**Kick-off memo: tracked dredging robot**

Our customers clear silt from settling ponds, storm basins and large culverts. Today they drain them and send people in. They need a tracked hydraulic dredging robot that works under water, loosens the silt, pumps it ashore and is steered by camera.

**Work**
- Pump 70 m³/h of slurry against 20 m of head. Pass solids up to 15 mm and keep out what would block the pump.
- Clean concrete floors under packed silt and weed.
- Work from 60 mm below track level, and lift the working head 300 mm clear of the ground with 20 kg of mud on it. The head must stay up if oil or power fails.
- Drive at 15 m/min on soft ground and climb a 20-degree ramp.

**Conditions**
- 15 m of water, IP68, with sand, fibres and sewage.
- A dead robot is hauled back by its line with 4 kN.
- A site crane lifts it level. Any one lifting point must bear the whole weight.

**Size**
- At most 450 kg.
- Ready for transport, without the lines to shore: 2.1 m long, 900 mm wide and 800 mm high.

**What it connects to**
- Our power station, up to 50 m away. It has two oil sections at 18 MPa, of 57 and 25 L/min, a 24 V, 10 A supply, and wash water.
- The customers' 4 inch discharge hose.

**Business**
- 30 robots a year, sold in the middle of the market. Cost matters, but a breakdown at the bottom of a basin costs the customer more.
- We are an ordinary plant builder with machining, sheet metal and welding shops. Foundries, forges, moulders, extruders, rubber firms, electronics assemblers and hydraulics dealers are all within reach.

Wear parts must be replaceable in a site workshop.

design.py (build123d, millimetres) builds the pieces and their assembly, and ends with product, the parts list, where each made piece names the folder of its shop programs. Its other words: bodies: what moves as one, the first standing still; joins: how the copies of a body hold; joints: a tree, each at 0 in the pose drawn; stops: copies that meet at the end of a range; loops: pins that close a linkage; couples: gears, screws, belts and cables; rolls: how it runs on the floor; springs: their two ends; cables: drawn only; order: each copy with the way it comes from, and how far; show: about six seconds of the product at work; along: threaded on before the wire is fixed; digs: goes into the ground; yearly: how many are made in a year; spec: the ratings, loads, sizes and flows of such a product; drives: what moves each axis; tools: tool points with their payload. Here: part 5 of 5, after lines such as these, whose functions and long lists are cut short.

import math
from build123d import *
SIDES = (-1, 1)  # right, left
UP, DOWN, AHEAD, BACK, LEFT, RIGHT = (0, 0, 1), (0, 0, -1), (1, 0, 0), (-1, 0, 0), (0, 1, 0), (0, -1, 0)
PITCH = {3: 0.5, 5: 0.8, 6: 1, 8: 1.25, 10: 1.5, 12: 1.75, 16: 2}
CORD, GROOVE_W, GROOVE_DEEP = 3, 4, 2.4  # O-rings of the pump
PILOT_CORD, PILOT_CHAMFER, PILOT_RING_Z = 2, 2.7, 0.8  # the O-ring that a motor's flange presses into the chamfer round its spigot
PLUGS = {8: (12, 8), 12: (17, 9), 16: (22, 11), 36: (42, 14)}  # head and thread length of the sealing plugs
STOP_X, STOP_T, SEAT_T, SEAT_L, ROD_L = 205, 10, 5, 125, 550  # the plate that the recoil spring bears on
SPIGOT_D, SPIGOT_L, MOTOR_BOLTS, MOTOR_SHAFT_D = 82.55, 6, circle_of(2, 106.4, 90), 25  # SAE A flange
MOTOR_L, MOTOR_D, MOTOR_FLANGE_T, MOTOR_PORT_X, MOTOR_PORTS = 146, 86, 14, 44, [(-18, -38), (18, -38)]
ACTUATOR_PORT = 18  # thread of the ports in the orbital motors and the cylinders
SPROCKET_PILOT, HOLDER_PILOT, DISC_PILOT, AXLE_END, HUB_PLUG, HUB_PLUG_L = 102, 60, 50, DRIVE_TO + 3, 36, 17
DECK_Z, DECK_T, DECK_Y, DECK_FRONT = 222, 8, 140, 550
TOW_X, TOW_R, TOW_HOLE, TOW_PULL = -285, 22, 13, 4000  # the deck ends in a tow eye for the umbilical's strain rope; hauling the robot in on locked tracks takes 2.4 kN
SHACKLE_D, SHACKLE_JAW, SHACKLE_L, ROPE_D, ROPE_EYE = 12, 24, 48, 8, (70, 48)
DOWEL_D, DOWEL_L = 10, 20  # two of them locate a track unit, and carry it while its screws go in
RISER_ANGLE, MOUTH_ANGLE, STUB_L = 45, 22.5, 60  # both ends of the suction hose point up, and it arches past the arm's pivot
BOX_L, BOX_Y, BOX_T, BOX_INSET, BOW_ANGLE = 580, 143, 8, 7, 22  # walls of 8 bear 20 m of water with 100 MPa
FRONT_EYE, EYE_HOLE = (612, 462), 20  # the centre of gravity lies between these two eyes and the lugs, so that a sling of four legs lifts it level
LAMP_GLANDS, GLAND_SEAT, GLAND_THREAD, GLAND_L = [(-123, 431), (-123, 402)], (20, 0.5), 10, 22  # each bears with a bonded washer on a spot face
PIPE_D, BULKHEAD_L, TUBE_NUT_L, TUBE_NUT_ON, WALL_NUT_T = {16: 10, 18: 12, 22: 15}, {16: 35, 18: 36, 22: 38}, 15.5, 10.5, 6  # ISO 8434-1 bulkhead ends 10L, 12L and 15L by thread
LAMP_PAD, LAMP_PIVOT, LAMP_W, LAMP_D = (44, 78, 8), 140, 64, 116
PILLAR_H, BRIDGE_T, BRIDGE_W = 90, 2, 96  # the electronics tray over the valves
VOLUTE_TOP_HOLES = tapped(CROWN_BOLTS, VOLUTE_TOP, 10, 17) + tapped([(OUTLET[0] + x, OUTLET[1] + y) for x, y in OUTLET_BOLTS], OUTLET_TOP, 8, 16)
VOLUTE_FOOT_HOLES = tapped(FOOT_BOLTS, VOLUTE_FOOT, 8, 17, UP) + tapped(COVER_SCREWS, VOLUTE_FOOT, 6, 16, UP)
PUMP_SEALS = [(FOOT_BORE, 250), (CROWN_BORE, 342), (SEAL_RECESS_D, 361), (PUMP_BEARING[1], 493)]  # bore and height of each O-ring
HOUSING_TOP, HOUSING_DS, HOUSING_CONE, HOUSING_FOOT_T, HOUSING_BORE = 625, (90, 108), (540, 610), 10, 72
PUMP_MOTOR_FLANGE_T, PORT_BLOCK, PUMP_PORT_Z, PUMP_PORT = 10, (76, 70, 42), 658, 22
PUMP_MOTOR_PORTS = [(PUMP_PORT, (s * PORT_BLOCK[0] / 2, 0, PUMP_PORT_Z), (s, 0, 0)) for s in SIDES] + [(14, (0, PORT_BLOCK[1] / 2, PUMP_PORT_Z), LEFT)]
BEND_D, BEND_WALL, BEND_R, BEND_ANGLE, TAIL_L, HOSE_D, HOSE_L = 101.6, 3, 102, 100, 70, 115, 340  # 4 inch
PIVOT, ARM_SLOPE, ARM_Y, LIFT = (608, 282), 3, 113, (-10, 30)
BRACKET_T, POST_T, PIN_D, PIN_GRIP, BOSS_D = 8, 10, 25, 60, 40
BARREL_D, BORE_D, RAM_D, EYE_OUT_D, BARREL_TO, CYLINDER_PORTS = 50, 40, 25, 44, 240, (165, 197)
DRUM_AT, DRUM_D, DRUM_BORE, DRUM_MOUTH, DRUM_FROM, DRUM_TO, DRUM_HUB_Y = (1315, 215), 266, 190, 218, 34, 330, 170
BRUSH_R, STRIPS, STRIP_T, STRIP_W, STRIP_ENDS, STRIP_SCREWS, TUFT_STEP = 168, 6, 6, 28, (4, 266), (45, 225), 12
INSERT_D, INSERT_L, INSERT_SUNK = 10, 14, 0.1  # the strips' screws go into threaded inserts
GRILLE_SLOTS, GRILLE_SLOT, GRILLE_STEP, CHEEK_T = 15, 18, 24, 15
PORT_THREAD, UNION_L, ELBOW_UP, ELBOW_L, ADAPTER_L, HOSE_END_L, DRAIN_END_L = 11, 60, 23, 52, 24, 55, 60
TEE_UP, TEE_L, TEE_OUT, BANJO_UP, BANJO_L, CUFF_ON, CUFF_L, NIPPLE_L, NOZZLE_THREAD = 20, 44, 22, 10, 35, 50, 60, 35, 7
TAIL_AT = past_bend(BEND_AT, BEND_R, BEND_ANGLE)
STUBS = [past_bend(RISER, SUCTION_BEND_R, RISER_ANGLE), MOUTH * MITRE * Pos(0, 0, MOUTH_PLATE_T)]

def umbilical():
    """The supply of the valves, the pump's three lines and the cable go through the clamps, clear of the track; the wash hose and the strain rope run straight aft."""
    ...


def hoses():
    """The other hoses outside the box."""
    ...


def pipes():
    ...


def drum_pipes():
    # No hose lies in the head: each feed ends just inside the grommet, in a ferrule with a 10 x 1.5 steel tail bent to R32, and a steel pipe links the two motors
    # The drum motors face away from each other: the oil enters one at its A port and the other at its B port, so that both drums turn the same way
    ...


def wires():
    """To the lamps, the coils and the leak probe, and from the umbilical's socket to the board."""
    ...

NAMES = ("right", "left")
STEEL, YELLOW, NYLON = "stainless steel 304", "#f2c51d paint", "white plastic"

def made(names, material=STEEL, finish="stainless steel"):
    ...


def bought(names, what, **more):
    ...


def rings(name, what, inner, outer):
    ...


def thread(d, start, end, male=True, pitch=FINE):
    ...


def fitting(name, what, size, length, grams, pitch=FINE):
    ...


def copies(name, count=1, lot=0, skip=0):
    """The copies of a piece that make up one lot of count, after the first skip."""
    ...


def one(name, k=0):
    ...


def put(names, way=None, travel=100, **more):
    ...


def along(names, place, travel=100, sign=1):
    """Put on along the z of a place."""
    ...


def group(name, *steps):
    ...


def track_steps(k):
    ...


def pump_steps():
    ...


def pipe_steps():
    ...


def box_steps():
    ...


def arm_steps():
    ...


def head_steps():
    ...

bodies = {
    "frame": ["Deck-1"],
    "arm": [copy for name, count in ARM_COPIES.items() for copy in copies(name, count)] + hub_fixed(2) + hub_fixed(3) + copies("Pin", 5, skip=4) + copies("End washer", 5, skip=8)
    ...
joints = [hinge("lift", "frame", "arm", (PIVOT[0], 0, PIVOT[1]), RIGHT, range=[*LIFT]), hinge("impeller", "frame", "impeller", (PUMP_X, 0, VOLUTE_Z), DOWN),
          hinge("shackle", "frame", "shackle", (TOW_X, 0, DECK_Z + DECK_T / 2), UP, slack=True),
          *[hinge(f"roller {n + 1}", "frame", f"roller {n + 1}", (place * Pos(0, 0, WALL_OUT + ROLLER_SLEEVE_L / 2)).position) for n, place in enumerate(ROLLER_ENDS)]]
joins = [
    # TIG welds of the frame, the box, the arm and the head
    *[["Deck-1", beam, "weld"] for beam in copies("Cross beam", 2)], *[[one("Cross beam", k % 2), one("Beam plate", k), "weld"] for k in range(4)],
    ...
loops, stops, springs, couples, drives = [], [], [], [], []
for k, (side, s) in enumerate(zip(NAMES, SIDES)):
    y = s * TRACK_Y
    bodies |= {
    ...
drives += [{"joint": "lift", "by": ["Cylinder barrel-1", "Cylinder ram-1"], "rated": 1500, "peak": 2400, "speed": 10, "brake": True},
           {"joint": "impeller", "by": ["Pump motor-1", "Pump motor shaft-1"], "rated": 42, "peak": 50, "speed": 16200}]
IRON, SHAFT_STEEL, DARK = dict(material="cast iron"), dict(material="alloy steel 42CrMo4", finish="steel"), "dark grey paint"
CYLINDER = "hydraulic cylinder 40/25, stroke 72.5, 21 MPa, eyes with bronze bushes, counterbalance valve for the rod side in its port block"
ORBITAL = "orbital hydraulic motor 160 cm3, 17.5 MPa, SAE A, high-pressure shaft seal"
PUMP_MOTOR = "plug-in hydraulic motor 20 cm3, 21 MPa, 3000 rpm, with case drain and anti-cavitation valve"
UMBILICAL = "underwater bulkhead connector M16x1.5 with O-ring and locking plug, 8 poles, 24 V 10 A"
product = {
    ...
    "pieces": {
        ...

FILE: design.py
        **made("Cross member, Top lug, Pin, Hood, Right rib foot, Left rib foot, Hood rib, Hood lug, Head boss, Carrier, Motor can, Can ring, Grille, Suction stub, Bar post, Spray bar"),
        **made("Bar cap, Drum disc, Inner bracket, Pipe tab, Seal holder, Thrust washer, Heel bar, Lip strip"),
        **made("Roller sleeve, Idler sleeve", "stainless steel 420"),
        **made("Recoil spring", "spring steel", "black paint"),
        **made("Hub axle", "alloy steel 42CrMo4", "nickel"),  # the motor's key presses on it with 330 MPa at stall
        **made("Roller, Idler", "acetal (POM)", NYLON),
        **made("Drum", "HDPE", NYLON),  # it takes up no water, and so keeps its size
        **made("Valve tray, Manifold", "aluminium 6061-T6", "aluminium"),
        **made("Electronics tray", "aluminium 5052-H32", "aluminium"),
        **made("Driver board", "FR4", "green plastic"),
        **made("Neck, Seal plate, Suction cover", "cast iron", YELLOW),
        "Volute": {"folder": "volute", "material": "cast iron", "finish": YELLOW,
                   "threads": [thread(hole["tap"], hole["at"], Vector(hole["at"]) + Vector(hole["along"]) * hole["tap_depth"], False, hole["pitch"]) for hole in VOLUTE_TOP_HOLES + VOLUTE_FOOT_HOLES]},
        **made("Impeller", "stainless steel 316"),
        **made("Wear liner", "wear steel 450 HB", "blackened steel"),
        **made("Outlet gasket, Inlet gasket, Lip", "rubber NBR", "black rubber"),
        **made("Pivot bush, Sleeve nut", "phosphor bronze", "bronze"),
        **made("Grille cheek, Grille floor, Mouth box, Mouth plate, Distance sleeve, Backing ring, Stop tube"),
        **bought("Beam screw, End screw, Tray screw, Drum screw", "ISO4762 M8x16", material=STEEL),
        **bought("Inlet screw, Hub screw, Manifold screw, Housing screw", "ISO4762 M8x20", material=STEEL),
        **bought("Lip screw", "ISO4762 M6x25", material=STEEL), **bought("Disc screw", "ISO4762 M8x80", material=STEEL), **bought("Grille screw", "ISO4762 M6x16", material=STEEL),
        **{name: {"bought": what, "material": STEEL} for name, what in {
            "Hanger screw": "ISO4762 M6x12", "Clamp screw": "ISO4762 M8x100", "Small clamp screw": "ISO4762 M8x50", "Sprocket screw": "ISO4762 M8x55", "Pump bolt": "ISO4017 M8x35", "Motor bolt": "ISO4762 M12x30",
            "Box bolt": "ISO4762 M10x25", "Neck bolt": "ISO4762 M10x40", "Pump motor screw": "ISO4762 M6x20", "Strip screw": "ISO10642 M6x20", "Cover screw": "ISO10642 M6x25",
            "Leg screw": "ISO4762 M6x10", "Lamp screw": "ISO4762 M6x12", "Liner screw": "ISO4762 M6x40", "Valve screw": "ISO4762 M5x90", "Electronics tray screw": "ISO4762 M5x10",
            "Board screw": "ISO4762 M3x6", "Lid bolt": "ISO4017 M8x16", "Foot bolt": "ISO7380 M8x20", "Tension rod": f"ROD M16x{ROD_L}", "Tension nut": "ISO7040 M16", "Outlet stud": "ROD M8x35",
            "Rod lock nut": "ISO4035 M16", "Seat washer": "ISO7089 M16", "Outlet nut": "ISO7040 M8", "Foot nut": "ISO7040 M8", "Standoff": "STANDOFF M3x8", "Dowel": f"ISO2338 {DOWEL_D}x{DOWEL_L}"}.items()},
        **{name: {"bought": f"{what} M{size}x1.5 ISO 8434-1", "material": STEEL, "finish": "stainless steel", "threads": [thread(size, (0, 0, 0), (0, 0, length), False)]}
           for name, what, size, length in (("Bulkhead nut", "bulkhead lock nut", 16, WALL_NUT_T), ("Large bulkhead nut", "bulkhead lock nut", 18, WALL_NUT_T),
                                            ("Return bulkhead nut", "bulkhead lock nut", 22, WALL_NUT_T), ("Tube nut", "tube nut with cutting ring", 16, TUBE_NUT_ON),
                                            ("Large tube nut", "tube nut with cutting ring", 18, TUBE_NUT_ON), ("Return tube nut", "tube nut with cutting ring", 22, TUBE_NUT_ON))},
        **bought("Pillar", f"hexagon pillar M5x{PILLAR_H}, male and female", material=STEEL, finish="stainless steel",
                 threads=[thread(5, (0, 0, 0), (0, 0, -8), pitch=PITCH[5]), thread(5, (0, 0, PILLAR_H), (0, 0, PILLAR_H - 12), False, PITCH[5])]),
        **bought("Strip insert", f"threaded insert M6 in M{INSERT_D}, {INSERT_L} long", material=STEEL, finish="stainless steel",
                 threads=[thread(INSERT_D, (0, 0, 0), (0, 0, -INSERT_L), pitch=PITCH[INSERT_D]), thread(6, (0, 0, 0), (0, 0, -INSERT_L), False, PITCH[6])]),
        **bought("Shackle", f"D shackle {SHACKLE_D} mm, working load 10 kN", material=STEEL, finish="stainless steel",
                 threads=[thread(SHACKLE_D, (0, 0, 0), (0, 0, SHACKLE_D), False, PITCH[SHACKLE_D])]),
        **bought("Shackle pin", f"screw pin M{SHACKLE_D} of the shackle", material=STEEL, finish="stainless steel",
                 threads=[thread(SHACKLE_D, (0, 0, -SHACKLE_JAW - SHACKLE_D), (0, 0, -SHACKLE_JAW - 2 * SHACKLE_D), pitch=PITCH[SHACKLE_D])]),
        **fitting("Lamp gland", "pressure-tight stainless cable gland M12x1.5 for 6 mm cable, IP68 to 1 MPa", 12, GLAND_THREAD, 30),
        **fitting("Umbilical socket", UMBILICAL, 16, BOX_T + 2, 70), **bought("Umbilical plug", UMBILICAL, material="rubber CR", finish="black rubber", grams=60),
        **bought("Lamp connector", "underwater in-line connector, 4 poles, 24 V 2 A, mated", material="rubber CR", finish="black rubber", grams=40),
        **{f"{name} O-ring": {"bought": f"ORING {d - 5}x{CORD}", "material": "rubber NBR"} for name, (d, z) in zip(("Cover", "Plate", "Neck", "Housing"), PUMP_SEALS)},
        **bought("Hub O-ring", f"ORING {int(SPIGOT_D)}x{PILOT_CORD}", material="rubber NBR"), **bought("Motor O-ring", f"ORING {HOUSING_BORE}x{PILOT_CORD}", material="rubber NBR"),
        **{name: {"bought": f"bonded sealing washer M{size}, stainless with an NBR lip", "material": STEEL, "finish": "stainless steel"}
           for name, size in (("Liner screw seal", 6), ("Gland seal", 12), ("Bulkhead seal", 16), ("Large bulkhead seal", 18), ("Return bulkhead seal", 22))},
        **bought("Large twin clamp", "twin hose clamp DIN 3015-3, 30 mm, with cover plate", material="PP", finish="black plastic", grams=110),
        **bought("Reducing coupling", "reducing coupling with hose ends DN19 and DN12, 21 MPa", material=STEEL, finish="stainless steel"),
        **bought("Twin clamp", "twin hose clamp DIN 3015-3, 20 mm, with cover plate", material="PP", finish="black plastic", grams=80),
        **bought("Small twin clamp", "twin hose clamp DIN 3015-3, 20 and 12 mm, with cover plate", material="PP", finish="black plastic", grams=80),
        **bought("Lid seal", "O-ring 4 mm cord, NBR", material="rubber NBR", finish="black rubber"),
        **bought("Grommet", "split oval grommet 40 x 24 for two hoses, NBR", material="rubber NBR", finish="black rubber"),
        **bought("Hub seal, Hub seal rotor", "metal face seal 50x76x20, lapped rings in NBR mounts, 0.3 MPa", **IRON, finish="blackened steel", grams=110),
        **rings("Hub bearing", "matched pair of taper roller bearings 32008, back to back, with spacers", 280, 330), **rings("Thrust bearing", "angular contact ball bearing 7206", 65, 135),
        **rings("Top bearing", "deep groove ball bearing 6206", 65, 135),
        **bought("Hub lock nut", "lock nut KM8 M40x1.5", **SHAFT_STEEL, grams=85, threads=[thread(40, (0, 0, 0), (0, 0, 9), False)]),
        **bought("Pump lock nut", "lock nut KM6 M30x1.5", **SHAFT_STEEL, grams=43, threads=[thread(30, (0, 0, 0), (0, 0, 7), False)]),
        **bought("Key", "parallel key DIN 6885 A 6x6x25", material=STEEL),
        **bought("Mechanical seal, Mechanical seal sleeve", "double mechanical seal cartridge 25 mm, silicon carbide", material=STEEL, finish="stainless steel"),
        **bought("Track belt", "rubber track 150 x 60 x 40 with steel cords", material="rubber NR", finish="#55545a rubber", grams=14000),
        **bought("Orbital motor", ORBITAL, finish=DARK, grams=5700, **IRON,
                 threads=[thread(ACTUATOR_PORT, (MOTOR_PORT_X, y, z), (MOTOR_PORT_X - 14, y, z), False) for y, z in MOTOR_PORTS]),
        **bought("Orbital motor shaft", ORBITAL, **SHAFT_STEEL, grams=850),
        **bought("Pump motor", PUMP_MOTOR, material=STEEL, finish="stainless steel", grams=4600,
                 threads=[thread(size, at, Vector(at) - Vector(way) * 14, False) for size, at, way in PUMP_MOTOR_PORTS]),
        **bought("Pump motor shaft", PUMP_MOTOR, **SHAFT_STEEL, grams=260),
        **bought("Cylinder barrel", CYLINDER, material=STEEL, finish="stainless steel", grams=3000, threads=[thread(ACTUATOR_PORT, (x, 42, 0), (x, 29, 0), False) for x in CYLINDER_PORTS]),
        **bought("Cylinder ram", CYLINDER, material=STEEL, finish="chrome", grams=1500),
        **bought("Proportional valve", "proportional 4/3 valve ISO 4401-03, coils 24 V 0.8 A", **IRON, finish="#2b4f86 paint", grams=2100),
        **bought("Counterbalance valve", "double counterbalance sandwich valve ISO 4401-03", finish="zinc steel", grams=1600),
        **bought("Cross-port relief valve", "cross-port relief sandwich valve ISO 4401-03", finish="zinc steel", grams=1600),
        **bought("Lamp", "underwater camera with LED lamp 24 V 18 W, IP68", material="aluminium 6061-T6", finish="#e4e4e8 paint", grams=900,
                 threads=[thread(6, (0, s * LAMP_W / 2, 0), (0, s * (LAMP_W / 2 - 12), 0), False, 1) for s in SIDES]),
        **bought("Leak probe", "optical leak sensor M12, 5 V", finish="black plastic", grams=20, threads=[thread(12, (0, 0, 0), (0, 0, -10))]),
        **fitting("Bulkhead union", "bulkhead union 10L M16x1.5 with hose end", 16, BULKHEAD_L[16], 140),
        **fitting("Bulkhead elbow", "bulkhead elbow 10L M16x1.5 with hose end", 16, BULKHEAD_L[16], 160),
        **fitting("Large bulkhead elbow", "bulkhead elbow 12L M18x1.5 with hose end", 18, BULKHEAD_L[18], 200),
        **fitting("Return bulkhead elbow", "bulkhead elbow 15L M22x1.5 with hose end", 22, BULKHEAD_L[22], 280),
        **fitting("Return adapter", "stud coupling 15L M18x1.5 with captive seal", 18, PORT_THREAD, 90),
        **fitting("Port adapter", "stud coupling 10L M16x1.5 with captive seal", 16, PORT_THREAD, 60), **fitting("Supply adapter", "stud coupling 12L M18x1.5 with captive seal", 18, PORT_THREAD, 70),
        **fitting("Port tee", "swivel tee 10L on a stud M16x1.5 with captive seal", 16, PORT_THREAD, 100),
        **fitting("Hose end", "hose end M18x1.5", ACTUATOR_PORT, PORT_THREAD, 110), **fitting("Banjo", "banjo coupling 10L M18x1.5", ACTUATOR_PORT, PORT_THREAD, 110),
        **fitting("Swept hose end", "swept hose end 135 degrees M22x1.5", PUMP_PORT, PORT_THREAD, 300), **fitting("Drain hose end", "hose end DN12 on a stud M14x1.5", 14, PORT_THREAD, 140),
        **fitting("Gallery plug, Box plug, Filler plug", "plug M16x1.5 with captive seal", 16, PLUGS[16][1], 25), **fitting("Oil plug", "plug M12x1.5 with captive seal", 12, PLUGS[12][1], 12),
        **fitting("Drain plug", "plug M8x1 with captive seal", 8, PLUGS[8][1], 6, 1), **fitting("Hub plug", "plug M36x1.5 with captive seal", HUB_PLUG, PLUGS[HUB_PLUG][1], 140),
        **fitting("Box relief valve", "housing relief valve M20x1.5 with captive seal and hand bleed, opens at 0.05 MPa", 20, BOX_T + 2, 90),
        **fitting("Nozzle", "deflector flat fan nozzle M10x1", 10, NOZZLE_THREAD, 45, 1),
        **{name: {"bought": f"butt weld bend 76.1 x 3, R95, {angle} degrees", "material": STEEL, "finish": "stainless steel"}
           for name, angle in (("Suction bend", 90), ("Riser bend", RISER_ANGLE))},
        **bought("Discharge bend", "butt weld bend 101.6 x 3, R102, 100 degrees", material=STEEL, finish="stainless steel"),
        **bought("Wash nipple", "weld-on hose end DN38", material=STEEL, finish="stainless steel"),
        **bought("Suction cuff", "suction hose cuff 76 mm with its clamp", material="rubber NR", finish="grey plastic", grams=250),
        **bought("Discharge hose", "ribbed PVC slurry hose 4 inch", material="TPE", finish="#a9a8b8 plastic", grams=800),
        **bought("Hose clamp", "heavy hose clamp 104 to 112 mm", material=STEEL, finish="stainless steel", grams=150),
        **bought("Right bristle strip", "spiral strip brush, left-hand, polypropylene", material="PP", finish="#f0c050 plastic", grams=130),
        **bought("Left bristle strip", "spiral strip brush, right-hand, polypropylene", material="PP", finish="#f0c050 plastic", grams=130),
    },
    "bodies": bodies,
    "joins": joins,
    "joints": joints,
    "loops": loops,
    "stops": stops,
    "springs": springs,
    "couples": couples,
    "drives": drives,
    "rolls": {"along": [*AHEAD], "wheels": [[f"{side} track", one("Sprocket", k)] for k, side in enumerate(NAMES)]},  # the sprockets roll in the belts, and these lie on the floor
    "tools": [{"on": "Hood-1", "at": [DRUM_AT[0], 0, DRUM_AT[1]], "payload_kg": 20}],
    "digs": copies("Right bristle strip", STRIPS) + copies("Left bristle strip", STRIPS) + copies("Drum", 2) + copies("Carrier", 2) + copies("Lip screw", 7)
            + ["Hood-1", "Heel bar-1", "Lip-1", "Lip strip-1"],
    # Oil for the pump: a fixed section of the power station ashore gives 57 L/min at 18 MPa at most, so the motor can't run over 2850 rpm. It is switched ashore, and has
    #   its own pressure, return and case drain lines. The drain goes straight to the station's tank.
    # Oil for the axes: a second section gives 25 L/min at 18 MPa, by the pressure and return hoses to the manifold's galleries; the tracks take 8, the drums 10 and the lift 3. Each valve
    #   feeds its motor or the rams by two pipes, two wall fittings and two hoses; the drum motors are in series. Counterbalance valves in the box stop the tracks, and those on the cylinders hold the arm.
    #   Pressure comes by the lower, 12L elbow to the P gallery, and the T gallery returns by the upper, 15L one.
    # 24 V, 4.7 A at most: from a 10 A supply in the station, which gives 27 V for the loss in 50 m of 2.5 mm2, by the umbilical's plug to J1 and the 7.5 A fuse F1 of the driver board.
    #   It feeds the eight valve coils (0.8 A each, four at once at most, each by its own cable from a MOSFET's terminal) and the two lamps (0.75 A each, by the lamp glands; their
    #   video pairs go on up the umbilical). Each of the ten outputs has a fast 1.5 A fuse in its plus lead, so that a crushed cable or a shorted coil loses only its own channel.
    # 5 V, 0.1 A: from the board's converter, for the controller, the RS-485 link and the leak probe. A diode and a capacitor keep it up for 80 ms; a fuse clears in 10.
    # The stop button is on the console ashore: it opens the station's contactor, which stops both oil flows, and cuts the 24 V, and every spool centres by its springs.
    #   The leak probe and a lost link do the same. Oil that leaks in the box leaves by the relief valve, whose knob also bleeds the box before the lid is undone.
    "cables": umbilical() + hoses() + pipes() + drum_pipes() + wires(),
    # Screws, and the nuts that have no nylon insert, go in with medium thread locker. The wires in the box go in before the lid, and the outer hoses last, with the clamps shut on them.
    "order": [put("Deck-1"), put(copies("Cross beam", 2), DOWN, 20), *[put(copies("Beam plate", 2, k), (0, s, 0), 20) for k, s in enumerate(SIDES)], *pump_steps(), *box_steps(),
              *pipe_steps(), *track_steps(0), *track_steps(1), *arm_steps(), *head_steps(), along("Discharge hose-1", TAIL_AT, 80), along("Hose clamp-1", TAIL_AT, HOSE_L + 20),
              group("couplings", put("Large twin clamp-1"), put(copies("Reducing coupling", 2), AHEAD, 40)), put("@couplings", DOWN, 20), put("Twin clamp-1", DOWN, 20), put("Clamp screw-1", DOWN, 110),
              put("Small twin clamp-1", UP, 20), put("Small clamp screw-1", UP, 50), put("Umbilical plug-1", LEFT, 30), put("Shackle-1", BACK, 50), put("Shackle pin-1", DOWN, 60)],
    "show": [{"move": {"lift": 21, "roll": 300}, "seconds": 2.1}, {"move": {"lift": -3.5, "right drum": 360, "left drum": 360, "impeller": 1800}, "seconds": 2.4},
             {"move": {"roll": 700, "right drum": 1080, "left drum": 1080, "impeller": 5400}, "seconds": 2, "steady": True}],
    "spec": {
        "grams": 400000,
        "volts": 24, "watts": 120, "ip": 68,
        "flows": [{"of": "water", "bar": 3, "in": [*(STUBS[0] * Pos(0, 0, STUB_L - 10)).position], "out": [*(TAIL_AT * Pos(0, 0, HOSE_L - 10)).position], "bore": GRILLE_SLOT}],
        "loads": [{"in": "Volute-1", "bar": 3}, {"in": "Manifold-1", "bar": 180}, {"on": "Deck-1", "newtons": TOW_PULL, "way": [*BACK], "at": [TOW_X - TOW_HOLE / 2, 0, DECK_Z + DECK_T / 2]},
                  # each lifting eye bears the whole weight, for snatch and the suck of the mud
                  *[{"on": lug, "newtons": 4000, "way": [*UP]} for lug in copies("Lifting lug", 2)],
                  *[{"on": one("Inner bracket", k), "newtons": 4000, "way": [*UP], "at": [FRONT_EYE[0], s * (ARM_Y - (PIN_GRIP - BRACKET_T) / 2), FRONT_EYE[1] + EYE_HOLE / 2]} for k, s in enumerate(SIDES)]],
    },
}
